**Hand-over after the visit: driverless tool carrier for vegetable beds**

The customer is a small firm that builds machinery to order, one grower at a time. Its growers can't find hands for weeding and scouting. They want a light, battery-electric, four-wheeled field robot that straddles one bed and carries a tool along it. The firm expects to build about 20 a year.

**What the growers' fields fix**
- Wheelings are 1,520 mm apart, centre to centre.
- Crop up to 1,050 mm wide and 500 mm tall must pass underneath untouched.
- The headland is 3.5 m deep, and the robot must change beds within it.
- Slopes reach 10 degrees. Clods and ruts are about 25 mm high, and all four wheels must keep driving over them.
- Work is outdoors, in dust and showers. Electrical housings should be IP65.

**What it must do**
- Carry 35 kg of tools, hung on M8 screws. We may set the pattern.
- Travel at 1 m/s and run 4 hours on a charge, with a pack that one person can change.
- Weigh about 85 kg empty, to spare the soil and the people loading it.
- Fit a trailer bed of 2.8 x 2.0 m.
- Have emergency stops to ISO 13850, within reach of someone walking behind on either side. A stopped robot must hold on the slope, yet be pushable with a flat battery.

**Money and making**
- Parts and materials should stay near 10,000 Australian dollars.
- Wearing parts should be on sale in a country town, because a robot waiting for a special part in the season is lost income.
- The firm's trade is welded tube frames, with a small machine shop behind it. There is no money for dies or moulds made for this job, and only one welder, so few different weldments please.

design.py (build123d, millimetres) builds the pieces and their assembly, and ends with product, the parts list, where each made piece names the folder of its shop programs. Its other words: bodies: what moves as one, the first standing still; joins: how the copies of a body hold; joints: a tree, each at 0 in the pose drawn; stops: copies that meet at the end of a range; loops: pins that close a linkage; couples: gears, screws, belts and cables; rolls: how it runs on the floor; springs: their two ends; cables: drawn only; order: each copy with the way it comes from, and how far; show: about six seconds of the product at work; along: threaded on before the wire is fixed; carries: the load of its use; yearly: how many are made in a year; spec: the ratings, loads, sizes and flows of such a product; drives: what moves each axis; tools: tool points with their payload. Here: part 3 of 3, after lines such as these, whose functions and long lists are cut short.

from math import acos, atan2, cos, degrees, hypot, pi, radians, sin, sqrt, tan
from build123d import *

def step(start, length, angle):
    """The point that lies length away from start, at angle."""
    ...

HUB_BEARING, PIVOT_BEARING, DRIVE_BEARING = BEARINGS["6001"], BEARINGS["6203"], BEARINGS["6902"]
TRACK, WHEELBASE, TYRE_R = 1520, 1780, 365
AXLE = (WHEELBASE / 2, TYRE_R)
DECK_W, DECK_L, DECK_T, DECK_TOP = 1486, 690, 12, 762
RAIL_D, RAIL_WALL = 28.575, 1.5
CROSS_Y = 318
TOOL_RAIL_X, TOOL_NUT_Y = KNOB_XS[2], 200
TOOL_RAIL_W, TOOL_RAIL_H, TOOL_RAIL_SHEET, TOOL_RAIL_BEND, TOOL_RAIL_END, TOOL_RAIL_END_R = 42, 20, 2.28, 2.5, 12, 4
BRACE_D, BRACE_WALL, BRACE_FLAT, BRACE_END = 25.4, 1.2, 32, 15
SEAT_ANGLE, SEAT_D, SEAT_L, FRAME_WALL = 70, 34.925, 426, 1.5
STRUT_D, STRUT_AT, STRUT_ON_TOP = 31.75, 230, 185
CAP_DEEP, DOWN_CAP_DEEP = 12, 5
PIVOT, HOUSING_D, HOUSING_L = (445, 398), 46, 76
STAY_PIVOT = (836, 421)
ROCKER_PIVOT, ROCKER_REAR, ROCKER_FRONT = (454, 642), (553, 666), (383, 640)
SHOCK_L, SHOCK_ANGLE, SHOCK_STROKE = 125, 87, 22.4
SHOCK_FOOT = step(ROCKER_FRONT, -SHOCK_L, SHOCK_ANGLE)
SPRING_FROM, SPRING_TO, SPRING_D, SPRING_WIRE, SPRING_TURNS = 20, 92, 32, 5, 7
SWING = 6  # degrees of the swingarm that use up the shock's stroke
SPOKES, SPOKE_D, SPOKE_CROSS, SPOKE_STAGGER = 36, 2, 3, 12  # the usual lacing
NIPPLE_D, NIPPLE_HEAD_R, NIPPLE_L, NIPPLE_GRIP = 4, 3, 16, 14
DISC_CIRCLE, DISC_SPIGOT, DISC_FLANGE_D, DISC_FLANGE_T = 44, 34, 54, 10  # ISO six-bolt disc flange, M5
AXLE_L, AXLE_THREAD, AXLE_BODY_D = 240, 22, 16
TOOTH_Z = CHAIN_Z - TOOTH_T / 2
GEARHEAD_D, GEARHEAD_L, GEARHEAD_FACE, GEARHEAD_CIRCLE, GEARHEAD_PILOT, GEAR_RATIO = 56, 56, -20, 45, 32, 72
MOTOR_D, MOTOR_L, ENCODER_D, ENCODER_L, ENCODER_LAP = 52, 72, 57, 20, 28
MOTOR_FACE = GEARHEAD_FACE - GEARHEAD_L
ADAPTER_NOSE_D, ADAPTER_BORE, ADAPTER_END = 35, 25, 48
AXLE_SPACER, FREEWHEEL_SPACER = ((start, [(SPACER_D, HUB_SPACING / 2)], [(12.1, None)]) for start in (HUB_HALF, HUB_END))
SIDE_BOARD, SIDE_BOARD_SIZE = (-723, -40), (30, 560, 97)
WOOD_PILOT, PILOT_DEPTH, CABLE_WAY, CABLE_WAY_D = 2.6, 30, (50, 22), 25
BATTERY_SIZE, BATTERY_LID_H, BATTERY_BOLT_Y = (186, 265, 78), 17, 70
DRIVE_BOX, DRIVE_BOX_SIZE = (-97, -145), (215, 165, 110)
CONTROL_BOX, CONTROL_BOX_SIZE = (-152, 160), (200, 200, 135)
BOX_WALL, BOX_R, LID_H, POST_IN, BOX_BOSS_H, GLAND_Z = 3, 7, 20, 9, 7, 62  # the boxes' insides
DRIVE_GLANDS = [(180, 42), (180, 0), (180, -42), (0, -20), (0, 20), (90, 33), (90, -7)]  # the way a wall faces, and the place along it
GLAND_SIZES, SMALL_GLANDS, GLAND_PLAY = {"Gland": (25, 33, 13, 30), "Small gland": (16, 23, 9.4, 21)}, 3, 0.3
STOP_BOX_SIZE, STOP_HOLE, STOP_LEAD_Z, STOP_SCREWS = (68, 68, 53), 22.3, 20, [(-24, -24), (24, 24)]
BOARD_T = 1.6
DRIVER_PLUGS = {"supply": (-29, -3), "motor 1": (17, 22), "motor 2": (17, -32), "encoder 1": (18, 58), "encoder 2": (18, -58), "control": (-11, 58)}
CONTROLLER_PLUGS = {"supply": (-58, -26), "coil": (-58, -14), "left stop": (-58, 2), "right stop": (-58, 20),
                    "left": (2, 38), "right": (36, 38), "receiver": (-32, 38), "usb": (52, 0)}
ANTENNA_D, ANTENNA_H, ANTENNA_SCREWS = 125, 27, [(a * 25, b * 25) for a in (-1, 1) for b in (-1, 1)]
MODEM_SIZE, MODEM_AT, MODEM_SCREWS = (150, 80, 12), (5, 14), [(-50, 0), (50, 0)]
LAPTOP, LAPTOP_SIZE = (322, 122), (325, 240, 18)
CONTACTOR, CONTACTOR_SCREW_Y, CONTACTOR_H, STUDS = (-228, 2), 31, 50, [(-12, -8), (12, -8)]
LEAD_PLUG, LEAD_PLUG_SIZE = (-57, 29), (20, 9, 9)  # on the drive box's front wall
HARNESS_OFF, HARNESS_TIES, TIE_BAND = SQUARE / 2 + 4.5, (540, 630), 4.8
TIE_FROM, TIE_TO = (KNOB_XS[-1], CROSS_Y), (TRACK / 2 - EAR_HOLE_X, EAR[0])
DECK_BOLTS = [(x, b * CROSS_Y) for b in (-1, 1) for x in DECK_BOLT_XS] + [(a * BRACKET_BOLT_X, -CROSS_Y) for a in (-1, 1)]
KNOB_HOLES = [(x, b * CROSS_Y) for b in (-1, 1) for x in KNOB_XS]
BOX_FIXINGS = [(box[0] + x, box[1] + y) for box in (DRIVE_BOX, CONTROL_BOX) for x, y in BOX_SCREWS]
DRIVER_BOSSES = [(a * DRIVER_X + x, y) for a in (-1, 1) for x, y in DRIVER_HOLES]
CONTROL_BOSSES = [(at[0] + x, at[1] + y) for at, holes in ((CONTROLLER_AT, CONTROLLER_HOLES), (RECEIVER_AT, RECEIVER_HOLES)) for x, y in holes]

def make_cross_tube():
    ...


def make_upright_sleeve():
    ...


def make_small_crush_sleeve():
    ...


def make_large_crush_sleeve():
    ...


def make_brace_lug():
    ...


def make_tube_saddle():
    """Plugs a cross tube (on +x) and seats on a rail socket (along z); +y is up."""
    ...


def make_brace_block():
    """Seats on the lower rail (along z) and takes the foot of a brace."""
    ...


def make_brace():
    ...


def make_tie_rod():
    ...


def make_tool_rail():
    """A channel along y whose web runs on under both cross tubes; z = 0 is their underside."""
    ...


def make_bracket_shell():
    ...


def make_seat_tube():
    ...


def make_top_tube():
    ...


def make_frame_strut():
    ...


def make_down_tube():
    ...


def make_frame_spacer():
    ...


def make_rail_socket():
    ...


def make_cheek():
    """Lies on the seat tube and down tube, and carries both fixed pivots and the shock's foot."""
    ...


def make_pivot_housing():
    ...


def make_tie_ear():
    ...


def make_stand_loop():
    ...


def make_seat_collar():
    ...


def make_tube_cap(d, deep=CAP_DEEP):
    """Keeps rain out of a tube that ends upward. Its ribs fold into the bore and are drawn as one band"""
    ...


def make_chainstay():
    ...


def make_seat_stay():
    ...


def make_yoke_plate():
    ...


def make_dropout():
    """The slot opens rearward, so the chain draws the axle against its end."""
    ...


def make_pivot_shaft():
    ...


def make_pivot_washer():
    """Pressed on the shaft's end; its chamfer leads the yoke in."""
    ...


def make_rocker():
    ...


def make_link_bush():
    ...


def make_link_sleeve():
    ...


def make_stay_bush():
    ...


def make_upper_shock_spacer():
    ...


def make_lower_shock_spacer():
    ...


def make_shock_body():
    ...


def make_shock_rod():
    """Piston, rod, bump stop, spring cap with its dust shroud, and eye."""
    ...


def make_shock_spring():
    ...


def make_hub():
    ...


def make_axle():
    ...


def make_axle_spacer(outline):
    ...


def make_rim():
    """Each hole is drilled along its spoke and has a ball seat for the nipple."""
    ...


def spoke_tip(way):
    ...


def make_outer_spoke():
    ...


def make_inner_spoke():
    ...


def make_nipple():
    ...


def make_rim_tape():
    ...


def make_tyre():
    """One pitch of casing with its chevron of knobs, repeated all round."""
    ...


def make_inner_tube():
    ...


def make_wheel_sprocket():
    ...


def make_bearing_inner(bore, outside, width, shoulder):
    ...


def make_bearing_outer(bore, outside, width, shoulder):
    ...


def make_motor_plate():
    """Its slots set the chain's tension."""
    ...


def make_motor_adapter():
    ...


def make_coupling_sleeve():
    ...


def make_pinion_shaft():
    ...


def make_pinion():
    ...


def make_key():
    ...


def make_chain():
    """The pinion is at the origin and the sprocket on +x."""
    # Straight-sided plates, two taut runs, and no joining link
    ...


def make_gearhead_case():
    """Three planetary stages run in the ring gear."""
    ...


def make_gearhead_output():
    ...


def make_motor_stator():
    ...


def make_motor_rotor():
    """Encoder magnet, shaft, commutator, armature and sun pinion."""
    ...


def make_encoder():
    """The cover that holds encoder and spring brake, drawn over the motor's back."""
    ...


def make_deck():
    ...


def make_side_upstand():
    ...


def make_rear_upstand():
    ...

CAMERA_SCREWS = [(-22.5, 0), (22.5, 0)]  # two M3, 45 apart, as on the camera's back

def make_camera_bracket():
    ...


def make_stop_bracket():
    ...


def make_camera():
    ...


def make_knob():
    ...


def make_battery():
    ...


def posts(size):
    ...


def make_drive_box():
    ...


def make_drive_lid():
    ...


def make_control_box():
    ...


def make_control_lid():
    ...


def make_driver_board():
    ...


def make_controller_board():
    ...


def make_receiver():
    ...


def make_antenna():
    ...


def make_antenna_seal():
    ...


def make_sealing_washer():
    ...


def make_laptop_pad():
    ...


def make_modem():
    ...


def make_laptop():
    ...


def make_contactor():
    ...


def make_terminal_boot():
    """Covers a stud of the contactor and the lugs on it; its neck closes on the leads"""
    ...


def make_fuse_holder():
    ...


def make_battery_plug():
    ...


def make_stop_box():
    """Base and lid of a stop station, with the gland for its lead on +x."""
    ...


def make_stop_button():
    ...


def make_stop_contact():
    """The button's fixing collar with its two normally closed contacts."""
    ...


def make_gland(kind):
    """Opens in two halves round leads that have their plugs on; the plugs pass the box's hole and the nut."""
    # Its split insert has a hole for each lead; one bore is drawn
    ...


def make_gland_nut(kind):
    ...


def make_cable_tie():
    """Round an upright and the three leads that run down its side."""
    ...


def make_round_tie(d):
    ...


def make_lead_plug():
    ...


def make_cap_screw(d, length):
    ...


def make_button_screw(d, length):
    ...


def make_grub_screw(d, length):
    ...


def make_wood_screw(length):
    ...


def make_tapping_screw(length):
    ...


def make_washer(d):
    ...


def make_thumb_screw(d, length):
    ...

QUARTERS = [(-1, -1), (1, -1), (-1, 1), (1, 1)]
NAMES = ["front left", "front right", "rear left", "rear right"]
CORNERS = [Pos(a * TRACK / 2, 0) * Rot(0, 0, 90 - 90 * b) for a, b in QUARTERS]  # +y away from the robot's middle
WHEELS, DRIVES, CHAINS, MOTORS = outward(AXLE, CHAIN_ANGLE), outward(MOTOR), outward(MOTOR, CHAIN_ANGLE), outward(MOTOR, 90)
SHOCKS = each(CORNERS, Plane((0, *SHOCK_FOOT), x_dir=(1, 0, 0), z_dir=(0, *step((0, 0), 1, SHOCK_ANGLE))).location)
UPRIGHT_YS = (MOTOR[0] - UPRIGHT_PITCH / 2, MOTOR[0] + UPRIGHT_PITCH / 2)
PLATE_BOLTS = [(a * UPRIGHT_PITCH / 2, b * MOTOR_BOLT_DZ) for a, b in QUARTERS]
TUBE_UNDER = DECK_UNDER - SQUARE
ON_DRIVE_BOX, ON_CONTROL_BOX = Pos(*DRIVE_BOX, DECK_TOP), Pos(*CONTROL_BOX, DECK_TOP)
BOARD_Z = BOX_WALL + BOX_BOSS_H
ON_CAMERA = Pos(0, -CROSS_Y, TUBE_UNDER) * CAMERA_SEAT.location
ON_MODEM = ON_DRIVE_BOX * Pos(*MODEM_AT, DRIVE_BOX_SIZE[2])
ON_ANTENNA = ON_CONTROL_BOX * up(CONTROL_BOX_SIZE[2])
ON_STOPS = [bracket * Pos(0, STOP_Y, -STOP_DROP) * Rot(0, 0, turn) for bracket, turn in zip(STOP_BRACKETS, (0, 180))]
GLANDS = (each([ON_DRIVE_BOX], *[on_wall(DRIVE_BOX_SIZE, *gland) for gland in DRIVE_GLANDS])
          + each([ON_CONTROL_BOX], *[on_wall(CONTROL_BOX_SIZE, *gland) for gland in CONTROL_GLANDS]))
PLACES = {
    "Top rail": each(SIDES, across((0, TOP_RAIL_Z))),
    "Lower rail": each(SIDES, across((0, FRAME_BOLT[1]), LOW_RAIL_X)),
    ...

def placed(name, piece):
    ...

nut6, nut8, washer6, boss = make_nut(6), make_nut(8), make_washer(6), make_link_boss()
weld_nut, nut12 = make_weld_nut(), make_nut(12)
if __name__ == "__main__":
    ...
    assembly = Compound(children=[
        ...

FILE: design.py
        *placed("Cross tube", make_cross_tube()),  # Cross tube
        *placed("Upright sleeve", make_upright_sleeve()),  # Upright sleeve
        *placed("Small crush sleeve", make_small_crush_sleeve()),  # Small crush sleeve
        *placed("Large crush sleeve", make_large_crush_sleeve()),  # Large crush sleeve
        *placed("Brace lug", make_brace_lug()),  # Brace lug
        *placed("Tube saddle", make_tube_saddle()),  # Tube saddle
        *placed("Saddle bolt", make_button_screw(8, 50)),  # Saddle bolt
        *placed("Spigot bolt", make_cap_screw(6, 35)),  # Spigot bolt
        *placed("Spigot nut", nut6),  # Spigot nut
        *placed("Brace block", make_brace_block()),  # Brace block
        *placed("Block bolt", make_button_screw(8, 45)),  # Block bolt
        *placed("Brace", make_brace()),  # Brace
        *placed("Upper brace bolt", make_button_screw(8, 20)),  # Upper brace bolt
        *placed("Lower brace bolt", make_button_screw(8, 35)),  # Lower brace bolt
        *placed("Brace nut", nut8),  # Brace nut
        *placed("Tie rod", make_tie_rod()),  # Tie rod
        *placed("Tie bolt", make_button_screw(6, 16)),  # Tie bolt
        *placed("Tie nut", nut6),  # Tie nut
        *placed("Tool rail", make_tool_rail()),  # Tool rail
        *placed("Tool nut", weld_nut),  # Tool nut
        *placed("Bracket shell", make_bracket_shell()),  # Bracket shell
        *placed("Seat tube", make_seat_tube()),  # Seat tube
        *placed("Down tube", make_down_tube()),  # Down tube
        *placed("Frame spacer", make_frame_spacer()),  # Frame spacer
        *placed("Frame strut", make_frame_strut()),  # Frame strut
        *placed("Top tube", make_top_tube()),  # Top tube
        *placed("Rail socket", make_rail_socket()),  # Rail socket
        *placed("Cheek", make_cheek()),  # Cheek
        *placed("Pivot housing", make_pivot_housing()),  # Pivot housing
        *placed("Frame boss", boss),  # Frame boss
        *placed("Tie ear", make_tie_ear()),  # Tie ear
        *placed("Stand loop", make_stand_loop()),  # Stand loop
        *placed("Seat collar", make_seat_collar()),  # Seat collar
        *placed("Seat tube cap", make_tube_cap(SEAT_D)),  # Seat tube cap
        *placed("Top tube cap", make_tube_cap(STRUT_D)),  # Top tube cap
        *placed("Down tube cap", make_tube_cap(SEAT_D, DOWN_CAP_DEEP)),  # Down tube cap
        *placed("Pivot bearing inner", make_bearing_inner(*PIVOT_BEARING)),  # Pivot bearing inner
        *placed("Pivot bearing outer", make_bearing_outer(*PIVOT_BEARING)),  # Pivot bearing outer
        *placed("Pivot shaft", make_pivot_shaft()),  # Pivot shaft
        *placed("Pivot washer", make_pivot_washer()),  # Pivot washer
        *placed("Pivot screw", make_cap_screw(12, 110)),  # Pivot screw
        *placed("Pivot nut", nut12),  # Pivot nut
        *placed("Chainstay", make_chainstay()),  # Chainstay
        *placed("Yoke plate", make_yoke_plate()),  # Yoke plate
        *placed("Dropout", make_dropout()),  # Dropout
        *placed("Seat stay", make_seat_stay()),  # Seat stay
        *placed("Stay boss", boss),  # Stay boss
        *placed("Stay bush", make_stay_bush()),  # Stay bush
        *placed("Stay bolt", make_button_screw(6, 20)),  # Stay bolt
        *placed("Stay nut", nut6),  # Stay nut
        *placed("Link bush", make_link_bush()),  # Link bush
        *placed("Link sleeve", make_link_sleeve()),  # Link sleeve
        *placed("Rocker", make_rocker()),  # Rocker
        *placed("Rocker bolt", make_button_screw(8, 70)),  # Rocker bolt
        *placed("Rocker nut", nut8),  # Rocker nut
        *placed("Shock body", make_shock_body()),  # Shock body
        *placed("Shock rod", make_shock_rod()),  # Shock rod
        *placed("Shock spring", make_shock_spring()),  # Shock spring
        *placed("Upper shock spacer", make_upper_shock_spacer()),  # Upper shock spacer
        *placed("Lower shock spacer", make_lower_shock_spacer()),  # Lower shock spacer
        *placed("Shock bolt", make_button_screw(8, 55)),  # Shock bolt
        *placed("Shock nut", nut8),  # Shock nut
        *placed("Hub", make_hub()),  # Hub
        *placed("Hub bearing inner", make_bearing_inner(*HUB_BEARING)),  # Hub bearing inner
        *placed("Hub bearing outer", make_bearing_outer(*HUB_BEARING)),  # Hub bearing outer
        *placed("Axle", make_axle()),  # Axle
        *placed("Axle spacer", make_axle_spacer(AXLE_SPACER)),  # Axle spacer
        *placed("Freewheel spacer", make_axle_spacer(FREEWHEEL_SPACER)),  # Freewheel spacer
        *placed("Axle washer", make_washer(12)),  # Axle washer
        *placed("Axle nut", nut12),  # Axle nut
        *placed("Outer spoke", make_outer_spoke()),  # Outer spoke
        *placed("Inner spoke", make_inner_spoke()),  # Inner spoke
        *placed("Nipple", make_nipple()),  # Nipple
        *placed("Rim", make_rim()),  # Rim
        *placed("Rim tape", make_rim_tape()),  # Rim tape
        *placed("Inner tube", make_inner_tube()),  # Inner tube
        *placed("Tyre", make_tyre()),  # Tyre
        *placed("Wheel sprocket", make_wheel_sprocket()),  # Wheel sprocket
        *placed("Sprocket screw", make_button_screw(5, 10)),  # Sprocket screw
        *placed("Gearhead case", make_gearhead_case()),  # Gearhead case
        *placed("Gearhead output", make_gearhead_output()),  # Gearhead output
        *placed("Motor stator", make_motor_stator()),  # Motor stator
        *placed("Motor rotor", make_motor_rotor()),  # Motor rotor
        *placed("Encoder", make_encoder()),  # Encoder
        *placed("Pinion shaft", make_pinion_shaft()),  # Pinion shaft
        *placed("Coupling sleeve", make_coupling_sleeve()),  # Coupling sleeve
        *placed("Motor adapter", make_motor_adapter()),  # Motor adapter
        *placed("Drive bearing inner", make_bearing_inner(*DRIVE_BEARING)),  # Drive bearing inner
        *placed("Drive bearing outer", make_bearing_outer(*DRIVE_BEARING)),  # Drive bearing outer
        *placed("Motor plate", make_motor_plate()),  # Motor plate
        *placed("Adapter screw", make_cap_screw(5, 45)),  # Adapter screw
        *placed("Key", make_key()),  # Key
        *placed("Pinion", make_pinion()),  # Pinion
        *placed("Grub screw", make_grub_screw(5, 6)),  # Grub screw
        *placed("Plate washer", washer6),  # Plate washer
        *placed("Plate bolt", make_cap_screw(6, 40)),  # Plate bolt
        *placed("Plate nut", nut6),  # Plate nut
        *placed("Chain", make_chain()),  # Chain
        *placed("Cable tie", make_cable_tie()),  # Cable tie
        *placed("Rail tie", make_round_tie(RAIL_D)),  # Rail tie
        *placed("Brace tie", make_round_tie(BRACE_D)),  # Brace tie
        *placed("Deck", make_deck()),  # Deck
        *placed("Side upstand", make_side_upstand()),  # Side upstand
        *placed("Rear upstand", make_rear_upstand()),  # Rear upstand
        *placed("Upstand screw", make_wood_screw(40)),  # Upstand screw
        *placed("Knob", make_knob()),  # Knob
        *placed("Rear deck washer", make_washer(8)),  # Rear deck washer
        *placed("Rear deck bolt", make_button_screw(8, 55)),  # Rear deck bolt
        *placed("Knob nut", weld_nut),  # Knob nut
        *placed("Deck washer", washer6),  # Deck washer
        *placed("Deck bolt", make_button_screw(6, 50)),  # Deck bolt
        *placed("Deck nut", nut6),  # Deck nut
        *placed("Camera bracket", make_camera_bracket()),  # Camera bracket
        *placed("Camera", make_camera()),  # Camera
        *placed("Camera screw", make_cap_screw(3, 8)),  # Camera screw
        *placed("Battery", make_battery()),  # Battery
        *placed("Battery washer", washer6),  # Battery washer
        *placed("Battery bolt", make_thumb_screw(6, 20)),  # Battery bolt
        *placed("Battery plug", make_battery_plug()),  # Battery plug
        *placed("Fuse holder", make_fuse_holder()),  # Fuse holder
        *placed("Lead plug", make_lead_plug()),  # Lead plug
        *placed("Contactor", make_contactor()),  # Contactor
        *placed("Terminal boot", make_terminal_boot()),  # Terminal boot
        *placed("Drive box", make_drive_box()),  # Drive box
        *placed("Control box", make_control_box()),  # Control box
        *placed("Sealing washer", make_sealing_washer()),  # Sealing washer
        *placed("Fixing screw", make_tapping_screw(13)),  # Fixing screw
        *placed("Gland", make_gland("Gland")),  # Gland
        *placed("Gland nut", make_gland_nut("Gland")),  # Gland nut
        *placed("Small gland", make_gland("Small gland")),  # Small gland
        *placed("Small gland nut", make_gland_nut("Small gland")),  # Small gland nut
        *placed("Driver board", make_driver_board()),  # Driver board
        *placed("Controller board", make_controller_board()),  # Controller board
        *placed("Satellite receiver", make_receiver()),  # Satellite receiver
        *placed("Board screw", make_cap_screw(3, 8)),  # Board screw
        *placed("Stop bracket", make_stop_bracket()),  # Stop bracket
        *placed("Stop box", make_stop_box()),  # Stop box
        *placed("Stop button", make_stop_button()),  # Stop button
        *placed("Stop contact", make_stop_contact()),  # Stop contact
        *placed("Stop screw", make_cap_screw(4, 12)),  # Stop screw
        *placed("Drive lid", make_drive_lid()),  # Drive lid
        *placed("Control lid", make_control_lid()),  # Control lid
        *placed("Lid screw", make_cap_screw(4, 25)),  # Lid screw
        *placed("Radio modem", make_modem()),  # Radio modem
        *placed("Antenna seal", make_antenna_seal()),  # Antenna seal
        *placed("Antenna", make_antenna()),  # Antenna
        *placed("Aerial screw", make_cap_screw(4, 12)),  # Aerial screw
        *placed("Laptop pad", make_laptop_pad()),  # Laptop pad
        *placed("Laptop", make_laptop()),  # Laptop
    ])


# ================================================================ the product
def copy(name, k=0):
    return f"{name}-{k + 1}"


def share(name, k, of=4):
    """The numbers of the copies that belong to corner k (or to side or end k, of 2)."""
    count = len(PLACES[name]) // of
    return range(k * count, (k + 1) * count)


def at_corner(k, *names):
    return [copy(name, n) for name in names for n in share(name, k)]


def point(frame, *at):
    return [round(v, 3) for v in (frame * Pos(*at)).position]


def direction(frame, *way):
    return [round(v, 4) + 0.0 for v in (frame * Pos(*way)).position - frame.position]

# ---------------------------------------------------------------- order of assembly
X, Y, Z, BACK_X, BACK_Y, BACK_Z = (1, 0, 0), (0, 1, 0), (0, 0, 1), (-1, 0, 0), (0, -1, 0), (0, 0, -1)
WHEEL_PARTS = ("Hub", "Hub bearing outer", "Hub bearing inner", "Axle", "Axle spacer", "Freewheel spacer", "Outer spoke", "Inner spoke", "Nipple", "Rim")


def put(name, which=None, way=Z, travel=80, together=()):
    """Steps that bring copies in along a way of their own; those that come the same way share a step."""
    steps = {}
    for n in range(len(PLACES[name])) if which is None else which:
        steps.setdefault(tuple(direction(PLACES[name][n], *way)), []).extend(copy(piece, n) for piece in (name, *together))
    return [{"put": copies, "from": list(source), "travel": travel} for source, copies in steps.items()]


def fit(k, *names, way=Z, travel=80):
    return [s for name in names for s in put(name, share(name, k), way, travel)]


def group(name, steps, source, travel):
    return [{"group": name, "steps": steps}, {"put": ["@" + name], "from": list(source), "travel": travel}]


def worked_in(name, which, how):
    return [{"put": [copy(name, n) for n in which], "in_place": how}]


def bearings_on(k, shaft, bearing):
    first, second = (put(bearing + " outer", [n], travel=60, together=[bearing + " inner"]) for n in (2 * k + 1, 2 * k))
    return first + fit(k, shaft, travel=240) + second


def corner_steps(k):
    name, corner = NAMES[k], CORNERS[k]
    frame = (fit(k, "Bracket shell") + fit(k, "Seat tube", "Down tube", "Frame strut", way=X) + fit(k, "Top tube", way=X, travel=220)
             + fit(k, "Rail socket", way=X) + fit(k, "Frame spacer") + put("Cheek", [2 * k]) + fit(k, "Pivot housing", "Frame boss") + put("Cheek", [2 * k + 1], BACK_Z)
             + fit(k, "Tie ear", "Stand loop", way=X) + fit(k, "Seat collar", "Seat tube cap", "Top tube cap", "Down tube cap") + bearings_on(k, "Pivot shaft", "Pivot bearing")
             + fit(k, "Pivot washer", travel=20) + put("Link bush", [4 * k, 4 * k + 1]) + put("Link sleeve", [2 * k]))
    swingarm = fit(k, "Chainstay") + fit(k, "Yoke plate", way=BACK_X) + put("Dropout", [2 * k], BACK_Z, 30) + put("Dropout", [2 * k + 1], Z, 30)
    stay = fit(k, "Seat stay") + fit(k, "Stay boss", way=BACK_X) + put("Link bush", [4 * k + 2, 4 * k + 3], travel=30) + put("Link sleeve", [2 * k + 1], travel=50)
    shock = put("Shock body", [k], together=["Shock rod", "Shock spring"]) + fit(k, "Lower shock spacer", "Upper shock spacer")
    return (frame + group(f"{name} swingarm", swingarm, direction(corner, *Y), 120) + fit(k, "Pivot screw", travel=120) + fit(k, "Pivot nut", travel=30)
            + group(f"{name} stay", stay, direction(PLACES["Seat stay"][k], *Z), 150) + fit(k, "Stay bush", "Stay bolt", "Stay nut", travel=30)
            + group(f"{name} shock", shock, direction(corner, *BACK_Y), 120) + fit(k, "Shock bolt", "Shock nut")
            + put("Rocker", [2 * k], travel=30) + put("Rocker", [2 * k + 1], BACK_Z, 30) + fit(k, "Rocker bolt", "Rocker nut"))


def side_steps(s):
    ends = (s, s + 2)
    steps = put("Top rail", [s]) + [t for k in ends for t in fit(k, "Upright", way=X)] + put("Lower rail", [s])
    steps += put("Rail plug", [*ends, *(k + 4 for k in ends)], X, 100) + put("Rail sleeve", ends)
    steps += [t for k in ends for t in fit(k, "Upright sleeve", way=BACK_Z, travel=30)]
    for k in ends:
        steps += group(f"{NAMES[k]} corner", corner_steps(k), direction(CORNERS[k], *Y), 150) + fit(k, "Frame bolt", "Frame nut", travel=90)
        steps += fit(k, "Brace block", way=X) + fit(k, "Block bolt")
    return steps


def cross_steps(e):
    ends = (2 * e, 2 * e + 1)
    return put("Cross tube", [e]) + put("Brace lug", ends, BACK_Y) + put("Tube saddle", ends, BACK_X) + put("Spigot bolt", ends) + put("Spigot nut", ends)


def drive_steps(k):
    keys = [put("Key", [n], X, 20) for n in share("Key", k)]
    shaft = fit(k, "Pinion shaft") + keys[1] + fit(k, "Coupling sleeve", way=BACK_Z)
    return (put("Gearhead case", [k], together=["Gearhead output", "Motor stator", "Motor rotor", "Encoder"]) + keys[0]
            + group(f"{NAMES[k]} pinion shaft", shaft, direction(CHAINS[k], *Z), 60)
            + fit(k, "Motor adapter", travel=110) + put("Drive bearing outer", [k], together=["Drive bearing inner"]) + fit(k, "Motor plate", "Adapter screw")
            + keys[2] + fit(k, "Pinion", "Grub screw"))


def wheel_steps(k):
    """The wheel comes laced and trued, with its axle."""
    return ([{"put": at_corner(k, *WHEEL_PARTS)}] + fit(k, "Rim tape", "Inner tube", "Tyre", travel=200)
            + fit(k, "Wheel sprocket", "Sprocket screw", travel=90))


def nut_at(x, y):
    return KNOB_HOLES.index((x, y))


def glands_in(kind, which=None):
    return put(kind, which, travel=15) + put(kind + " nut", which, travel=15)


# The weldments are made in jigs and coated before bearings, bushes and plastics go in.
ORDER = group("left side", side_steps(0), BACK_X, 100)
for e, end in enumerate(("front", "rear")):
    ORDER += group(f"{end} cross tube", cross_steps(e), X, 100)
ORDER += put("Saddle bolt", (0, 2)) + group("right side", side_steps(1), X, 100) + put("Saddle bolt", (1, 3))
ORDER += put("Small crush sleeve", travel=30) + put("Large crush sleeve", travel=30)
for k, (a, b) in enumerate(QUARTERS):
    ORDER += [{"put": [copy("Brace", k)], "from": [0, -b, 0], "travel": 25}] + fit(k, "Upper brace bolt", "Lower brace bolt", travel=40)
    tie = put("Tie rod", [k]) + put("Knob nut", [nut_at(a * TIE_FROM[0], b * CROSS_Y)], travel=15)
    ORDER += put("Brace nut", (k, k + 4), travel=15) + group(f"{NAMES[k]} tie", tie, (0, b, 0), 30) + fit(k, "Tie bolt", "Tie nut", travel=25)
    ORDER += group(f"{NAMES[k]} drive", drive_steps(k), (a, 0, 0), 250) + fit(k, "Plate washer", "Plate bolt", "Plate nut", travel=50)
    ORDER += group(f"{NAMES[k]} wheel", wheel_steps(k), (0, b, 0), 450) + fit(k, "Axle washer", "Axle nut", travel=30)
    ORDER += worked_in("Chain", [k], "wound")
for s, a in enumerate((-1, 1)):
    nuts = put("Knob nut", [nut_at(a * TOOL_RAIL_X, b * CROSS_Y) for b in (-1, 1)], travel=15) + put("Tool nut", share("Tool nut", s, 2), travel=30)
    ORDER += group(f"tool rail {s + 1}", put("Tool rail", [s]) + nuts, BACK_Z, 40)
ORDER += group("deck", put("Deck") + put("Side upstand") + put("Rear upstand") + put("Upstand screw"), Z, 100)
ORDER += put("Knob") + put("Rear deck washer") + put("Rear deck bolt") + put("Deck washer") + put("Deck bolt")
ORDER += put("Camera bracket", way=BACK_Z) + put("Stop bracket", way=BACK_Z) + put("Deck nut", travel=20) + put("Camera") + put("Camera screw", travel=15)
ORDER += put("Stop box", travel=120, together=["Stop button", "Stop contact"]) + put("Stop screw", travel=15)
ORDER += group("drive box", put("Drive box") + glands_in("Gland", range(len(DRIVE_GLANDS))), Z, 100)
ORDER += group("control box", put("Control box") + glands_in("Gland", range(len(DRIVE_GLANDS), len(PLACES["Gland"]))) + glands_in("Small gland"), Z, 100)
ORDER += put("Contactor") + put("Terminal boot") + put("Fuse holder") + put("Sealing washer", range(len(BOX_FIXINGS)), travel=130) + put("Fixing screw", travel=130)
ORDER += put("Driver board", travel=110) + put("Controller board", travel=130) + put("Satellite receiver", travel=130) + put("Board screw", travel=130)
ORDER += [s for name in ("Cable tie", "Rail tie", "Brace tie") for s in worked_in(name, range(len(PLACES[name])), "tied")] + put("Lead plug", way=BACK_Y, travel=20)
ORDER += group("drive lid", put("Drive lid") + put("Radio modem") + put("Sealing washer", (8, 9)) + put("Aerial screw", (0, 1)), Z, 60)
ORDER += group("control lid", put("Control lid") + put("Antenna seal") + put("Antenna") + put("Aerial screw", (2, 3, 4, 5)), Z, 60)
ORDER += put("Lid screw") + put("Laptop pad") + put("Laptop") + put("Battery", travel=120) + put("Battery washer") + put("Battery bolt") + put("Battery plug")

# ---------------------------------------------------------------- bodies, joints and joins
BODIES, JOINTS, LOOPS, COUPLES, SPRINGS, STOPS, JOINS = {"frame": [copy("Deck")]}, [], [], [], [], [], []
for k, (name, corner) in enumerate(zip(NAMES, CORNERS)):
    arm, stay, rocker, shock, rod, wheel, pinion, rotor = (f"{name} {part}" for part in ("swingarm", "stay", "rocker", "shock", "shock rod", "wheel", "pinion", "rotor"))
    axis = direction(corner, *X)
    BODIES[arm] = at_corner(k, "Chainstay", "Yoke plate", "Dropout", "Pivot shaft", "Pivot bearing inner", "Pivot washer", "Pivot screw", "Pivot nut",
                            "Stay bush", "Stay bolt", "Stay nut", "Axle", "Axle spacer", "Freewheel spacer", "Axle washer", "Axle nut", "Hub bearing inner")
    BODIES[stay] = at_corner(k, "Seat stay", "Stay boss") + [copy("Link bush", 4 * k + n) for n in (2, 3)]
    BODIES[rocker] = at_corner(k, "Rocker", "Link sleeve", "Upper shock spacer", "Rocker bolt", "Rocker nut")
    BODIES[shock] = at_corner(k, "Shock body", "Shock spring")  # the spring is wound on with 120 N of preload
    BODIES[rod] = at_corner(k, "Shock rod")
    BODIES[wheel] = at_corner(k, "Hub", "Hub bearing outer", "Outer spoke", "Inner spoke", "Nipple", "Rim", "Rim tape", "Inner tube", "Tyre",
                              "Wheel sprocket", "Sprocket screw")
    BODIES[pinion] = at_corner(k, "Pinion", "Pinion shaft", "Key", "Grub screw", "Coupling sleeve", "Gearhead output", "Drive bearing inner")
    BODIES[rotor] = at_corner(k, "Motor rotor")
    JOINTS += [
        {"name": arm, "type": "hinge", "on": "frame", "moves": arm, "at": point(corner, 0, *PIVOT), "axis": axis, "range": [0, SWING]},
        {"name": stay, "type": "hinge", "on": arm, "moves": stay, "at": point(corner, 0, *STAY_PIVOT), "axis": axis},
        {"name": rocker, "type": "hinge", "on": "frame", "moves": rocker, "at": point(corner, 0, *ROCKER_PIVOT), "axis": axis},
        {"name": shock, "type": "hinge", "on": "frame", "moves": shock, "at": point(corner, 0, *SHOCK_FOOT), "axis": axis},
        {"name": rod, "type": "slide", "on": shock, "moves": rod, "at": point(SHOCKS[k], 0, 0, SHOCK_L / 2), "axis": direction(SHOCKS[k], *BACK_Z), "range": [0, SHOCK_STROKE]},
        {"name": wheel, "type": "hinge", "on": arm, "moves": wheel, "at": point(corner, 0, *AXLE), "axis": X},
        {"name": pinion, "type": "hinge", "on": "frame", "moves": pinion, "at": point(DRIVES[k], 0, 0, ADAPTER_END), "axis": X},
        {"name": rotor, "type": "hinge", "on": "frame", "moves": rotor, "at": point(DRIVES[k], 0, 0, MOTOR_FACE - MOTOR_L / 2), "axis": X}]
    LOOPS += [{"between": [stay, rocker], "at": point(corner, 0, *ROCKER_REAR), "axis": axis},
              {"between": [rod, rocker], "at": point(corner, 0, *ROCKER_FRONT), "axis": axis}]
    COUPLES += [{"follows": pinion, "drive": wheel, "between": at_corner(k, "Pinion", "Wheel sprocket"), "belt": copy("Chain", k)},
                {"follows": rotor, "drive": pinion, "ratio": GEAR_RATIO, "between": at_corner(k, "Motor rotor", "Gearhead output"), "unit": True}]
    SPRINGS += [{"copy": copy("Shock spring", k), "from": [shock, point(SHOCKS[k], 0, 0, SPRING_FROM)], "to": [rod, point(SHOCKS[k], 0, 0, SPRING_TO)]}]
    STOPS += [{"joint": arm, "at": angle, "between": at_corner(k, "Shock body", "Shock rod")} for angle in (0, SWING)]
    for how, pairs in {
        # MIG fillets, made in jigs before the powder coat
        "weld": [("Seat tube", "Bracket shell"), ("Down tube", "Seat tube"), ("Frame strut", "Seat tube"), ("Top tube", "Seat tube"), ("Frame strut", "Top tube"),
                 ("Rail socket", "Frame strut"), ("Cheek", "Seat tube"), ("Cheek", "Bracket shell"), ("Cheek", "Down tube"), ("Cheek", "Pivot housing"),
                 ("Cheek", "Frame boss"), ("Tie ear", "Seat tube"), ("Stand loop", "Bracket shell"), ("Yoke plate", "Chainstay"), ("Dropout", "Chainstay"),
                 ("Stay boss", "Seat stay")],
        "press": [("Pivot bearing outer", "Pivot housing"), ("Pivot washer", "Pivot shaft"), ("Drive bearing outer", "Motor adapter"), ("Coupling sleeve", "Pinion shaft"),
                  ("Seat tube cap", "Seat tube"), ("Top tube cap", "Top tube"), ("Down tube cap", "Down tube"),
                  ("Tyre", "Rim"), ("Rim tape", "Rim")],  # the air seats the beads, and the tape is stretched on
        "clamp": [("Seat collar", "Seat tube")],
    }.items():
        JOINS += [[first, second, how] for one, other in pairs for first in at_corner(k, one) for second in at_corner(k, other)]
    JOINS += [[upright, copy(rail, k % 2), "weld"] for upright in at_corner(k, "Upright") for rail in ("Top rail", "Lower rail")]
    JOINS += [[copy("Rail plug", k + n), copy(rail, k % 2), "weld"] for n, rail in ((0, "Top rail"), (4, "Lower rail"))]  # tacked through the bolt hole
    JOINS += [[copy("Rail sleeve", k), copy("Lower rail", k % 2), "weld"], [copy("Brace lug", k), copy("Cross tube", k // 2), "weld"]]
    JOINS += [[copy("Link bush", 4 * k + n), copy("Frame boss" if n < 2 else "Stay boss", k), "press"] for n in range(4)]
    JOINS += [[tie, copy("Upright", 2 * k), "tie"] for tie in at_corner(k, "Cable tie")]
    JOINS += [[copy("Rail tie", k + n), copy(rail, k % 2), "tie"] for n, rail in ((0, "Top rail"), (4, "Lower rail"))]
SLEEVE_HOSTS = {"Upright sleeve": [copy("Upright", 2 * k + (x > 0)) for k in range(4) for x, _ in PLATE_BOLTS],
                "Small crush sleeve": [copy("Cross tube", y > 0) for _, y in DECK_BOLTS],
                "Large crush sleeve": [copy("Cross tube", y > 0) for _, y in KNOB_HOLES]}
JOINS += [[copy(name, n), host, "press"] for name, hosts in SLEEVE_HOSTS.items() for n, host in enumerate(hosts)]
# Projection-welded before the coat, so that a knob or a tool's screw needs no spanner underneath
JOINS += [[copy("Knob nut", nut_at(a * x, b * CROSS_Y)), host, "weld"] for k, (a, b) in enumerate(QUARTERS)
          for x, host in ((TIE_FROM[0], copy("Tie rod", k)), (TOOL_RAIL_X, copy("Tool rail", k % 2)))]
JOINS += [[copy("Tool nut", n), copy("Tool rail", n // 2), "weld"] for n in range(4)]
JOINS += [[copy("Terminal boot", n), copy("Contactor"), "press"] for n in (0, 1)]
JOINS += [[copy("Laptop pad", n), copy(name), "glue"] for n in (0, 1) for name in ("Deck", "Laptop")]  # both halves of the tape are one piece
JOINS += [[copy("Brace tie"), copy("Brace"), "tie"], [copy("Lead plug"), copy("Drive box"), "glue"]]
JOINS += [[copy("Battery plug"), copy("Deck"), "rests"]]  # its leads keep it there
# Loose nuts have nylon inserts; screws in tapped metal, except knobs and thumb screws, go in with medium threadlocker.


# ---------------------------------------------------------------- cables
def cable(d, finish, *corners):
    """A lead along a row of corners, each taken in a bend of five diameters or as wide as its straights allow."""
    corners = [Vector(*corner) for corner in corners]
    runs = [b - a for a, b in zip(corners, corners[1:])]
    way = [(corners[0], runs[0])]
    for n, (at, before, after) in enumerate(zip(corners[1:], runs, runs[1:])):
        room = min(before.length * (0.48 if n else 0.95), after.length * (0.48 if n < len(runs) - 2 else 0.95))
        reach = min(room, d * max(5 * tan(radians(before.get_angle(after)) / 2), 4))
        way += [(at - before.normalized() * reach, before), (at + after.normalized() * reach, after)]
    way.append((corners[-1], runs[-1]))
    return {"d": d, "finish": finish, "through": [["frame", [round(v, 2) for v in at], [round(v, 3) for v in run.normalized()]] for at, run in way]}


def shifted(points, by):
    return [[v + w for v, w in zip(at, by)] for at in points]


def from_plug(board, at, rise=GLAND_Z - BOARD_Z):
    return [point(board, *at, BOARD_T), point(board, *at, rise)]


def out_through(gland, inside=26, outside=48):
    return [point(GLANDS[gland], 0, 0, -inside), point(GLANDS[gland], 0, 0, outside)]


RED, BLACK, GREY = "red rubber", "black rubber", "dark grey rubber"
LYING = DECK_TOP + 4
DRIVERS, CONTROLLER, RECEIVER = PLACES["Driver board"], PLACES["Controller board"][0], PLACES["Satellite receiver"][0]
CABLES = []
for k, (a, b) in enumerate(QUARTERS):  # to each motor: two leads, and one cable for encoder and brake
    board, channel, lane = DRIVERS[k % 2], 1 if a * b > 0 else 2, 6 * b
    gland = (1, 3, 2, 4)[k]
    exit_y = point(GLANDS[gland], 0, 0, 0)[1]
    if a < 0:
        edge_y, hole_z, lane_x = SIDE_BOARD[1] + CABLE_WAY[0] + lane, DECK_TOP + CABLE_WAY[1], -286 + lane
        deck = [(lane_x, exit_y + 50, LYING), (lane_x, edge_y, LYING), (-620, edge_y, LYING), (-680, edge_y, hole_z), (-792, edge_y, hole_z)]
    else:
        edge_y = 70 + lane
        deck = [(130, exit_y + 40, LYING), (500 - lane, -50 + 3 * lane, LYING), (680, edge_y, LYING), (792, edge_y, LYING)]
    down_y, motor_x = b * (UPRIGHT_YS[0] - HARNESS_OFF), point(MOTORS[k], 0, 0, MOTOR_FACE)[0]
    shared = out_through(gland) + deck + [(a * 792, edge_y, 705), (a * TRACK / 2, b * 45, 690), (a * TRACK / 2, down_y, 665), (a * TRACK / 2, down_y, 500), (motor_x + a * 15, down_y, 490)]
    for strand, finish, d, aside in ((-1, RED, 3.4, -2.45), (0, BLACK, 3.4, 0), (1, GREY, 3.5, 2.5)):
        plug = DRIVER_PLUGS[f"encoder {channel}"] if strand > 0 else step(DRIVER_PLUGS[f"motor {channel}"], 5 * strand + 2.5, 90)
        end = (ENCODER_D / 2 + 3.5, 0, MOTOR_FACE - MOTOR_L - ENCODER_L / 2) if strand > 0 else (MOTOR_D / 2 + 2, 6 * strand + 3, MOTOR_FACE - 12)
        CABLES.append(cable(d, finish, *from_plug(board, plug, 34), *shifted(shared, [aside] * 3), point(MOTORS[k], 72, *end[1:]), point(MOTORS[k], *end)))
ON_BATTERY, ON_PLUG, ON_FUSE, ON_CONTACTOR, ON_LAPTOP = (PLACES[name][0] for name in ("Battery", "Battery plug", "Fuse holder", "Contactor", "Laptop"))
for finish, y, pole in ((RED, -40, -5), (BLACK, -20, 5)):  # battery to its plug
    CABLES.append(cable(5.5, finish, *[point(ON_BATTERY, BATTERY_SIZE[0] / 2 + x, y, BATTERY_SIZE[2] - 22) for x in (6, 34)], *[point(ON_PLUG, x, pole, 5.5) for x in (-54, -26)]))
CABLES += [cable(5.5, RED, *[point(ON_PLUG, x, -5, 5.5) for x in (26, 50)], *[point(ON_FUSE, x, 0, 12) for x in (-52, -28)]),
           cable(5.5, RED, *[point(ON_FUSE, x, 0, 12) for x in (28, 54)], *[point(ON_CONTACTOR, *at) for at in ((0, -110, 12), (-12, -62, 20), (-12, -62, 96), (*STUDS[0], 96), (*STUDS[0], CONTACTOR_H + 8))])]
for s, board in enumerate(DRIVERS):  # a pair of leads to each driver board, the red one through the contactor
    lug = step(STUDS[1], 4.4 * s - 2.2, 45)
    for finish, pole, source in ((RED, 1, [point(ON_CONTACTOR, *at) for at in ((*lug, CONTACTOR_H + 8), (*lug, 108 + 5 * s), (-50, -80, 108 + 5 * s))]),
                                 (BLACK, -1, [point(ON_PLUG, x, 5, 5.5) for x in (26, 64 + 8 * s)])):
        plug = step(DRIVER_PLUGS["supply"], 3.6 * pole, 90)
        CABLES.append(cable(4.3, finish, *source, *shifted(out_through(0, 40, 62)[::-1], (0, 2.2 * pole, 4.4 * s - 2.2)), *from_plug(board, plug)[::-1]))
    loop = [point(ON_DRIVE_BOX, x, y, GLAND_Z) for x, y in ((86, 5), (86, -60), (7, -60))] if s else [out_through(5, 50)[0]]
    CABLES.append(cable(9, GREY, *from_plug(board, DRIVER_PLUGS["control"]), *loop, out_through(7 + s)[0], *from_plug(CONTROLLER, CONTROLLER_PLUGS[("left", "right")[s]])[::-1]))
for strand, finish, source, plug in (  # the controller's own feed, and the contactor's coil
        (-1, RED, [point(ON_FUSE, 16, 12, 16), point(ON_FUSE, 16, 60, 16), point(ON_CONTACTOR, -72, 10, 80)], step(CONTROLLER_PLUGS["supply"], 1.25, 90)),
        (0, BLACK, [point(ON_PLUG, x, y, z) for x, y, z in ((26, 5, 5.5), (106, 5, 5.5), (106, 200, 20))], step(CONTROLLER_PLUGS["supply"], -1.25, 90)),
        (1, GREY, [point(ON_CONTACTOR, *at) for at in ((0, 14, 56), (0, 14, 76), (-68, 30, 76))], CONTROLLER_PLUGS["coil"])):
    CABLES.append(cable(2.4, finish, *source, *shifted(out_through(9, 26, 50)[::-1], (0, 0, 2.6 * strand)), *from_plug(CONTROLLER, plug, 34)[::-1]))
for a, station, side in zip((-1, 1), ON_STOPS, ("left", "right")):  # four cores from each stop station, along the deck's rear edge
    lead, entry = [point(station, x, 0, STOP_LEAD_Z) for x in (15, 90)], shifted(out_through(11, 30, 70)[::-1], (0, 2.3 * a, 0))
    deck = [(*lead[1][:2], LYING + 16), (lead[1][0] - 20 * a, 290, LYING), (entry[0][0] - 50 + 30 * a, 290, LYING), (entry[0][0] - 40, entry[0][1], LYING + 30)]
    CABLES.append(cable(4.4, GREY, *lead, *deck, *entry, *from_plug(CONTROLLER, CONTROLLER_PLUGS[f"{side} stop"], GLAND_Z - BOARD_Z + 9 * a)[::-1]))
ON_LEAD_PLUG = PLACES["Lead plug"][0]
CABLES += [  # the modem's feed: a return to the fuse holder's stud, then two cores by way of the inline plug
    cable(2.4, BLACK, *[point(ON_PLUG, x, 5, 5.5) for x in (26, 58)], *[point(ON_FUSE, x, 8, 6) for x in (-46, -28)]),
    cable(3.4, BLACK, *[point(ON_FUSE, x, -8, 18) for x in (28, 50)], *[point(ON_LEAD_PLUG, -LEAD_PLUG_SIZE[0] / 2 - x, 0, 0) for x in (30, 0)]),
    cable(3.4, BLACK, *[point(ON_LEAD_PLUG, *at) for at in ((LEAD_PLUG_SIZE[0] / 2, 0, 0), (36, 0, 0), (66, -8, -12), (108, -8, 6), (190, -8, 6), (205, 60, 20))],
          *[point(ON_MODEM, MODEM_SIZE[0] / 2 + x, -20, 6) for x in (60, 0)])]
LAPTOP_PORT = -LAPTOP_SIZE[0] / 2
CABLES += [
    cable(2.8, BLACK, point(ON_ANTENNA, 0, 0, -12), point(ON_ANTENNA, 0, 0, -36), point(RECEIVER, 24, 0, 50), point(RECEIVER, 24, 0, BOARD_T + 9)),
    cable(4.2, GREY, point(RECEIVER, 0, -16, BOARD_T + 7), point(RECEIVER, 0, -16, 36), *from_plug(CONTROLLER, CONTROLLER_PLUGS["receiver"], 36)[::-1]),
    cable(4.2, BLACK, *from_plug(CONTROLLER, CONTROLLER_PLUGS["usb"]), out_through(10)[1], *[point(ON_LAPTOP, LAPTOP_PORT - x, 8, 7) for x in (70, 0)]),
    cable(3, BLACK, *[point(ON_MODEM, MODEM_SIZE[0] / 2 + x, 0, 6) for x in (0, 48)], *[point(ON_LAPTOP, LAPTOP_PORT - x, y, 7) for x, y in ((110, -170), (70, -50), (0, -50))]),
    cable(3, BLACK, point(ON_CAMERA, 45, 0, 12), point(ON_CAMERA, 96, 0, 12), (100, -DECK_L / 2 - 12, 715), (100, -DECK_L / 2 - 12, 782), (85, -250, LYING),
          *[point(ON_LAPTOP, LAPTOP_PORT - x, -85, 7) for x in (60, 0)])]

# ---------------------------------------------------------------- what each piece is
STEEL, STRONG, BAR, ALLOY = "mild steel S235", "structural steel S355", "steel C45", "aluminium 6061-T6"
BLUE, WHITE, GREY_PAINT, DARK, SILVER = "#1b55b5 paint", "#e4e4e8 paint", "#8d9094 paint", "#1a1a1c paint", "zinc steel"
GEARMOTOR = "DC motor 24 V 240 W 8000 rpm with encoder, 0.3 N m spring brake with hand release and planetary gearbox 72:1, 56 mm, keyed shaft, IP65"
SHOCK = "bicycle coil shock absorber, 125 between eyes, 61 N/mm"
WHEEL = "fat bicycle rear wheel, laced: rim 559 x 80, 36 spokes 14G, nutted 190 hub with six-bolt flange and freewheel thread"
STOP_STATION = "emergency stop station IP65, latching 40 mm mushroom, switch with 2 NC contacts 24 V 3 A"


def made(material, finish, *names):
    return {name: {"folder": name.lower().replace(" ", "_"), "material": material, "finish": finish} for name in names}


def standard(size, *names):
    return {name: {"bought": size} for name in names}


def unit(what, finish, material, grams, **more):
    return {"bought": what, "finish": finish, "material": material, "grams": grams, **more}


def thread(male, d, pitch, start, end):
    return {"male": male, "d": d, "pitch": pitch, "from": list(start), "to": list(end)}


def tapped(d, pitch, points, z, depth):
    return [thread(False, d, pitch, (x, y, z), (x, y, z + depth)) for x, y in points]


def box_threads(size, bosses):
    return tapped(3, 0.5, bosses, BOARD_Z, -BOX_BOSS_H) + tapped(4, 0.7, posts(size), size[2] - LID_H, -14)


def bought_spoke(way):
    tip, run = spoke_tip(way)
    return unit(WHEEL, "blackened steel", "stainless steel 304", 6.5, flexible=True, threads=[thread(True, SPOKE_D, 0.45, tip - run * 10, tip)])


PIECES = {
    **made(STEEL, BLUE, "Top rail", "Lower rail", "Upright", "Rail sleeve", "Rail plug", "Brace"),
    **made(STRONG, GREY_PAINT, "Cross tube", "Tool rail"),
    **made(STEEL, GREY_PAINT, "Brace lug"),
    **made(STRONG, WHITE, "Tie rod"),
    **made(STRONG, DARK, "Seat stay"),
    **made(STEEL, WHITE, "Bracket shell", "Seat tube", "Down tube", "Frame strut", "Top tube", "Rail socket", "Cheek", "Pivot housing", "Tie ear", "Stand loop"),
    **made(STEEL, SILVER, "Frame spacer", "Pivot washer"),
    "Frame boss": {"folder": "link_boss", "material": STEEL, "finish": WHITE},
    "Stay boss": {"folder": "link_boss", "material": STEEL, "finish": DARK},
    **made(STEEL, DARK, "Chainstay", "Yoke plate", "Dropout", "Rocker", "Camera bracket", "Stop bracket"),
    **made(STEEL, "#4a3428 paint", "Motor plate"),
    **made(BAR, "#6e4426 paint", "Wheel sprocket"),
    **made(BAR, SILVER, "Pivot shaft", "Link sleeve", "Coupling sleeve", "Pinion shaft", "Upright sleeve", "Small crush sleeve", "Large crush sleeve"),
    **made(BAR, "blackened steel", "Pinion"),
    **made(ALLOY, DARK, "Tube saddle", "Brace block", "Motor adapter"),
    **made(ALLOY, "aluminium", "Upper shock spacer", "Lower shock spacer"),
    **made("phosphor bronze", "bronze", "Link bush", "Stay bush"),
    **made("plywood", "#e6bf98 wood", "Deck"),
    **made("pine", "pine", "Side upstand", "Rear upstand"),
    **made("FR4", "green", "Driver board", "Controller board"),
    **standard("BEARING 6203", "Pivot bearing inner", "Pivot bearing outer"),
    **standard("BEARING 6902", "Drive bearing inner", "Drive bearing outer"),
    **standard("ISO7040 M12", "Axle nut", "Pivot nut"),
    **standard("ISO7040 M6", "Spigot nut", "Tie nut", "Stay nut", "Plate nut", "Deck nut"),
    **standard("ISO7040 M8", "Frame nut", "Brace nut", "Rocker nut", "Shock nut"),
    **standard("ISO4026 M5x6", "Grub screw"),
    **standard("ISO4762 M3x8", "Camera screw", "Board screw"),
    **standard("ISO4762 M4x12", "Aerial screw", "Stop screw"),
    **standard("ISO4762 M4x25", "Lid screw"),
    **standard("ISO4762 M5x45", "Adapter screw"),
    **standard("ISO4762 M6x35", "Spigot bolt"),
    **standard("ISO4762 M6x40", "Plate bolt"),
    **standard("ISO4762 M8x75", "Frame bolt"),
    **standard("ISO4762 M12x110", "Pivot screw"),
    **standard("ISO7089 M12", "Axle washer"),
    **standard("ISO7089 M6", "Plate washer", "Deck washer", "Battery washer"),
    **standard("ISO7089 M8", "Rear deck washer"),
    **standard("ISO7380 M5x10", "Sprocket screw"),
    **standard("ISO7380 M6x16", "Tie bolt"),
    **standard("ISO7380 M6x20", "Stay bolt"),
    **standard("ISO7380 M6x50", "Deck bolt"),
    **standard("ISO7380 M8x20", "Upper brace bolt"),
    **standard("ISO7380 M8x35", "Lower brace bolt"),
    **standard("ISO7380 M8x45", "Block bolt"),
    **standard("ISO7380 M8x50", "Saddle bolt"),
    **standard("ISO7380 M8x55", "Shock bolt", "Rear deck bolt"),
    **standard("ISO7380 M8x70", "Rocker bolt"),
    **standard("ORING 90x3", "Antenna seal"),
    **standard("TAPPING 3.9x13", "Fixing screw"),
    **standard("WOOD 4x40", "Upstand screw"),
    "Tyre": unit("fat bicycle tyre 26 x 4.0 (100-559)", "#33302d rubber", "rubber NR", 1650),
    "Inner tube": unit("inner tube 26 x 4.0 with Schrader valve", "black rubber", "rubber", 480),
    "Rim tape": unit("rim tape 559 x 50", "black rubber", "rubber", 75),
    "Rim": unit(WHEEL, DARK, ALLOY, 1090),
    "Hub": unit(WHEEL, DARK, ALLOY, 235,  # nothing screws on its freewheel thread, so only the disc flange's holes are listed
                threads=tapped(5, 0.8, [step((0, 0), DISC_CIRCLE / 2, 60 * n) for n in range(6)], TOOTH_Z, -DISC_FLANGE_T)),
    "Hub bearing inner": unit(WHEEL, "steel", "bearing steel 100Cr6", 7),
    "Hub bearing outer": unit(WHEEL, "steel", "bearing steel 100Cr6", 15),
    "Axle": unit(WHEEL, SILVER, BAR, 290, threads=[thread(True, 12, 1.75, (0, 0, a * AXLE_L / 2), (0, 0, a * (AXLE_L / 2 - AXLE_THREAD))) for a in (-1, 1)]),
    "Axle spacer": unit(WHEEL, SILVER, BAR, 22),
    "Freewheel spacer": unit(WHEEL, SILVER, BAR, 33),
    "Outer spoke": bought_spoke(1),
    "Inner spoke": bought_spoke(-1),
    "Nipple": unit(WHEEL, "nickel", "brass C360", 1.4, threads=[thread(False, SPOKE_D, 0.45, (0, 0, -NIPPLE_L), (0, 0, 1))]),
    "Chain": unit("roller chain 1/2 x 1/8 inch, 142 links", "#3a2e28 paint", "steel C45", 520),
    "Key": unit("parallel key DIN 6885 A 5 x 5 x 25", "steel", "steel C45", 4.7),
    **{name: unit("hexagon weld nut DIN 929 M8", GREY_PAINT, STEEL, 6, threads=tapped(8, 1.25, [(0, 0)], 0, 6.5)) for name in ("Knob nut", "Tool nut")},
    "Seat collar": unit("seat post clamp 34.9", WHITE, ALLOY, 22),
    "Seat tube cap": unit("ribbed end plug for tube 34.9 x 1.5", "white plastic", "LDPE", 4),
    "Top tube cap": unit("ribbed end plug for tube 31.8 x 1.5", "white plastic", "LDPE", 3.5),
    "Down tube cap": unit("short ribbed end plug for tube 34.9 x 1.5", "white plastic", "LDPE", 3),
    "Shock body": unit(SHOCK, DARK, STEEL, 140),
    "Shock rod": unit(SHOCK, DARK, STEEL, 160),
    "Shock spring": unit(SHOCK, DARK, "spring steel", 92),
    "Gearhead case": unit(GEARMOTOR, "aluminium", ALLOY, 480, threads=tapped(5, 0.8, [step((0, 0), GEARHEAD_CIRCLE / 2, 45 + 90 * n) for n in range(4)], GEARHEAD_FACE, -12)),
    "Gearhead output": unit(GEARMOTOR, "steel", "steel C45", 420),
    "Motor stator": unit(GEARMOTOR, SILVER, STEEL, 470),
    "Motor rotor": unit(GEARMOTOR, "copper", STEEL, 290),
    "Encoder": unit(GEARMOTOR, "#1d3557 plastic", "PA6-GF30", 290),
    "Knob": unit("star knob 63 with M8 x 52 stud", "black plastic", "PA6-GF30", 70, threads=[thread(True, 8, 1.25, (0, 0, 0), (0, 0, -52))]),
    "Cable tie": unit("cable tie 4.8 x 200", "black plastic", "PA6", 1.2, flexible=True),
    **{name: unit("cable tie 4.8 x 200", "white plastic", "PA6", 1.2, flexible=True) for name in ("Rail tie", "Brace tie")},
    "Lead plug": unit("sealed two-pole inline plug and socket, 5 A, with self-adhesive clip, IP65", "black plastic", "PA6", 4),
    "Battery": unit("lithium-ion battery pack 25.9 V 40 Ah 100 A with protection board (BMS) and thermistor, IP65", "#1fa85a plastic", "ABS V0", 5400,
                    threads=tapped(6, 1, [(0, -BATTERY_BOLT_Y), (0, BATTERY_BOLT_Y)], 0, 10)),
    "Battery bolt": unit("knurled thumb screw DIN 464 M6 x 20", SILVER, STEEL, 30, threads=[thread(True, 6, 1, (0, 0, 0), (0, 0, -20))]),
    "Battery plug": unit("XT90 plug and socket, 90 A", "#e8b020 plastic", "PA6", 16),
    "Fuse holder": unit("sealed two-way fuse holder with a 60 A MIDI fuse, a 3 A blade fuse and a negative stud, 58 V, IP65", "#d8502c plastic", "PA6-GF30 V0", 45),
    "Contactor": unit("sealed DC contactor 100 A, coil 24 V 3 W, IP65", "#2a5ca8 plastic", "PBT-GF30 V0", 190),
    "Terminal boot": unit("insulating terminal boot for an 8 mm stud", "black rubber", "silicone", 3),
    "Drive box": unit("IP65 enclosure base 215 x 165, drilled for glands", "#d9dad6 plastic", "ASA", 370, threads=box_threads(DRIVE_BOX_SIZE, DRIVER_BOSSES)),
    "Drive lid": unit("IP65 enclosure lid 215 x 165 with gasket", "#d9dad6 plastic", "ASA", 160),
    "Control box": unit("IP65 enclosure base 200 x 200, drilled for glands", "#d9dad6 plastic", "ASA", 470, threads=box_threads(CONTROL_BOX_SIZE, CONTROL_BOSSES)),
    "Control lid": unit("IP65 enclosure lid 200 x 200 with gasket", "#d9dad6 plastic", "ASA", 180),
    **{kind: unit(f"split cable gland M{d} x 1.5 for leads with plugs, IP66", "black plastic", "PC", grams, threads=[thread(True, d, 1.5, (0, 0, 0), (0, 0, -10))])
       for (kind, (d, *_)), grams in zip(GLAND_SIZES.items(), (12, 6))},
    **{kind + " nut": unit(f"gland lock nut M{d} x 1.5", "black plastic", "PA6", grams, threads=tapped(d, 1.5, [(0, 0)], 0, 5))
       for (kind, (d, *_)), grams in zip(GLAND_SIZES.items(), (2, 1))},
    "Sealing washer": unit("bonded sealing washer M4, 4.5 x 7 x 1", SILVER, STEEL, 0.15),
    "Laptop pad": unit("self-adhesive hook-and-loop tape 25 x 150", "black plastic", "PA6", 4),
    "Stop box": unit(STOP_STATION, "#e8c020 plastic", "PC", 85, threads=tapped(4, 0.7, STOP_SCREWS, 0, 11)),
    "Stop button": unit(STOP_STATION, "red plastic", "PA6", 35, threads=[thread(True, 22, 1.5, (0, 0, 0), (0, 0, -14))]),
    "Stop contact": unit(STOP_STATION, "black plastic", "PA6", 30, threads=tapped(22, 1.5, [(0, 0)], 0, -13)),
    "Satellite receiver": unit("RTK GNSS receiver module with inertial unit, 5 V 1 W", "#b02020 plastic", "FR4", 25),
    "Antenna": unit("GNSS survey antenna 125 mm, IP65", "#34383e plastic", "ASA", 320, threads=tapped(4, 0.7, ANTENNA_SCREWS, 0, 10)),
    "Radio modem": unit("radio modem 900 MHz with USB, 10 to 32 V 2 W", "#3a3d3c plastic", "ASA", 160, threads=tapped(4, 0.7, MODEM_SCREWS, 0, 9)),
    "Camera": unit("stereo depth camera 90 x 25 x 25, USB 5 V 2 W", "black plastic", ALLOY, 75, threads=tapped(3, 0.5, CAMERA_SCREWS, 0, 6)),
    "Laptop": unit("laptop computer 14 inch, with its own battery", "#c3d0e2 paint", ALLOY, 1500),
}

product = {
    "name": "Four-wheel agricultural field robot",
    "yearly": 20,
    "pieces": PIECES,
    "bodies": BODIES,
    "joints": JOINTS,
    "joins": JOINS,
    "loops": LOOPS,
    "couples": COUPLES,
    "springs": SPRINGS,
    "stops": STOPS,
    "rolls": {"along": [0, -1, 0], "wheels": [[f"{name} wheel", copy("Tyre", k)] for k, name in enumerate(NAMES)]},
    # 0.29 N m (12.5 A) at 8000 rpm through 72:1 and 48:12 (80% together); each bridge chops its motor's current at 21 A.
    "drives": [{"joint": f"{name} wheel", "by": at_corner(k, "Motor stator", "Motor rotor"), "rated": 66, "peak": 110, "speed": 165, "brake": True} for k, name in enumerate(NAMES)],
    "tools": [{"on": copy("Tool rail"), "at": [0, 0, TUBE_UNDER - TOOL_RAIL_SHEET], "payload_kg": 35}],  # amid the four nuts of both rails
    "carries": [{"on": [copy("Tool rail", 0), copy("Tool rail", 1)], "newtons": 350}],
    # Rails: 25.9 V (29.4 full), 50 A rated, 84 A peak: battery, XT90 plug, 60 A slow fuse, contactor, then a 6 mm2 pair to each driver board (42 A peak).
    #        25.9 V, 2 A: through the 3 A fuse to the radio modem and the controller board, and from there through both stop buttons to the contactor's coil,
    #        the four brakes (0.27 A each) and the resistor that precharges the drivers; a diode keeps the motors from feeding it.
    #        5 V, 1 A: a converter on each board, fed ahead of the stop buttons, for the logic, the receiver, the current amplifiers and the encoders.
    #        5 V USB from the laptop's own battery: the camera.
    # Each motor (12.5 A, 21 A peak): its own four-quadrant bridge, with current limit and current reading, on its side's driver board, by a red and a black 2.5 mm2 lead.
    # Each encoder and brake: a grey six-core cable to that board, and on through its screened 16 x 0.34 mm2 control cable to the controller's inputs and brake output.
    # Each stop button: four cores to the controller board. One contact cuts the feed of coil and brakes; the other clears a latch, which turns off coil,
    # brakes and bridges, as does a drive rail over 31 V. Releasing the button starts nothing: only a new start command sets the latch again.
    # Antenna: coaxial cable to the receiver. Receiver: four cores to the controller. Controller, camera and modem: USB to the laptop.
    # Plugs at the controller: supply JST XH 2-way, coil PH 2-way, receiver PH 4-way, left stop XH 4-way, right stop XH 5-way, control cables PHD 16-way.
    "cables": CABLES,
    "order": ORDER,
    "show": [{"move": {"roll": 1500}, "seconds": 2},
             {"move": {"roll": 1900, "front right swingarm": 4, "rear left swingarm": 4}, "seconds": 0.6},
             {"move": {"roll": 2300, "front right swingarm": 0, "rear left swingarm": 0, "front left swingarm": 4, "rear right swingarm": 4}, "seconds": 0.6},
             {"move": {"roll": 2700, "front left swingarm": 0, "rear right swingarm": 0}, "seconds": 0.6},
             {"move": {"roll": 0}, "seconds": 2.7}],
    "spec": {"grams": 85000, "size": [None, WHEELBASE + 2 * TYRE_R, None], "volts": 25.9, "watts": 250, "run_hours": 4},
}
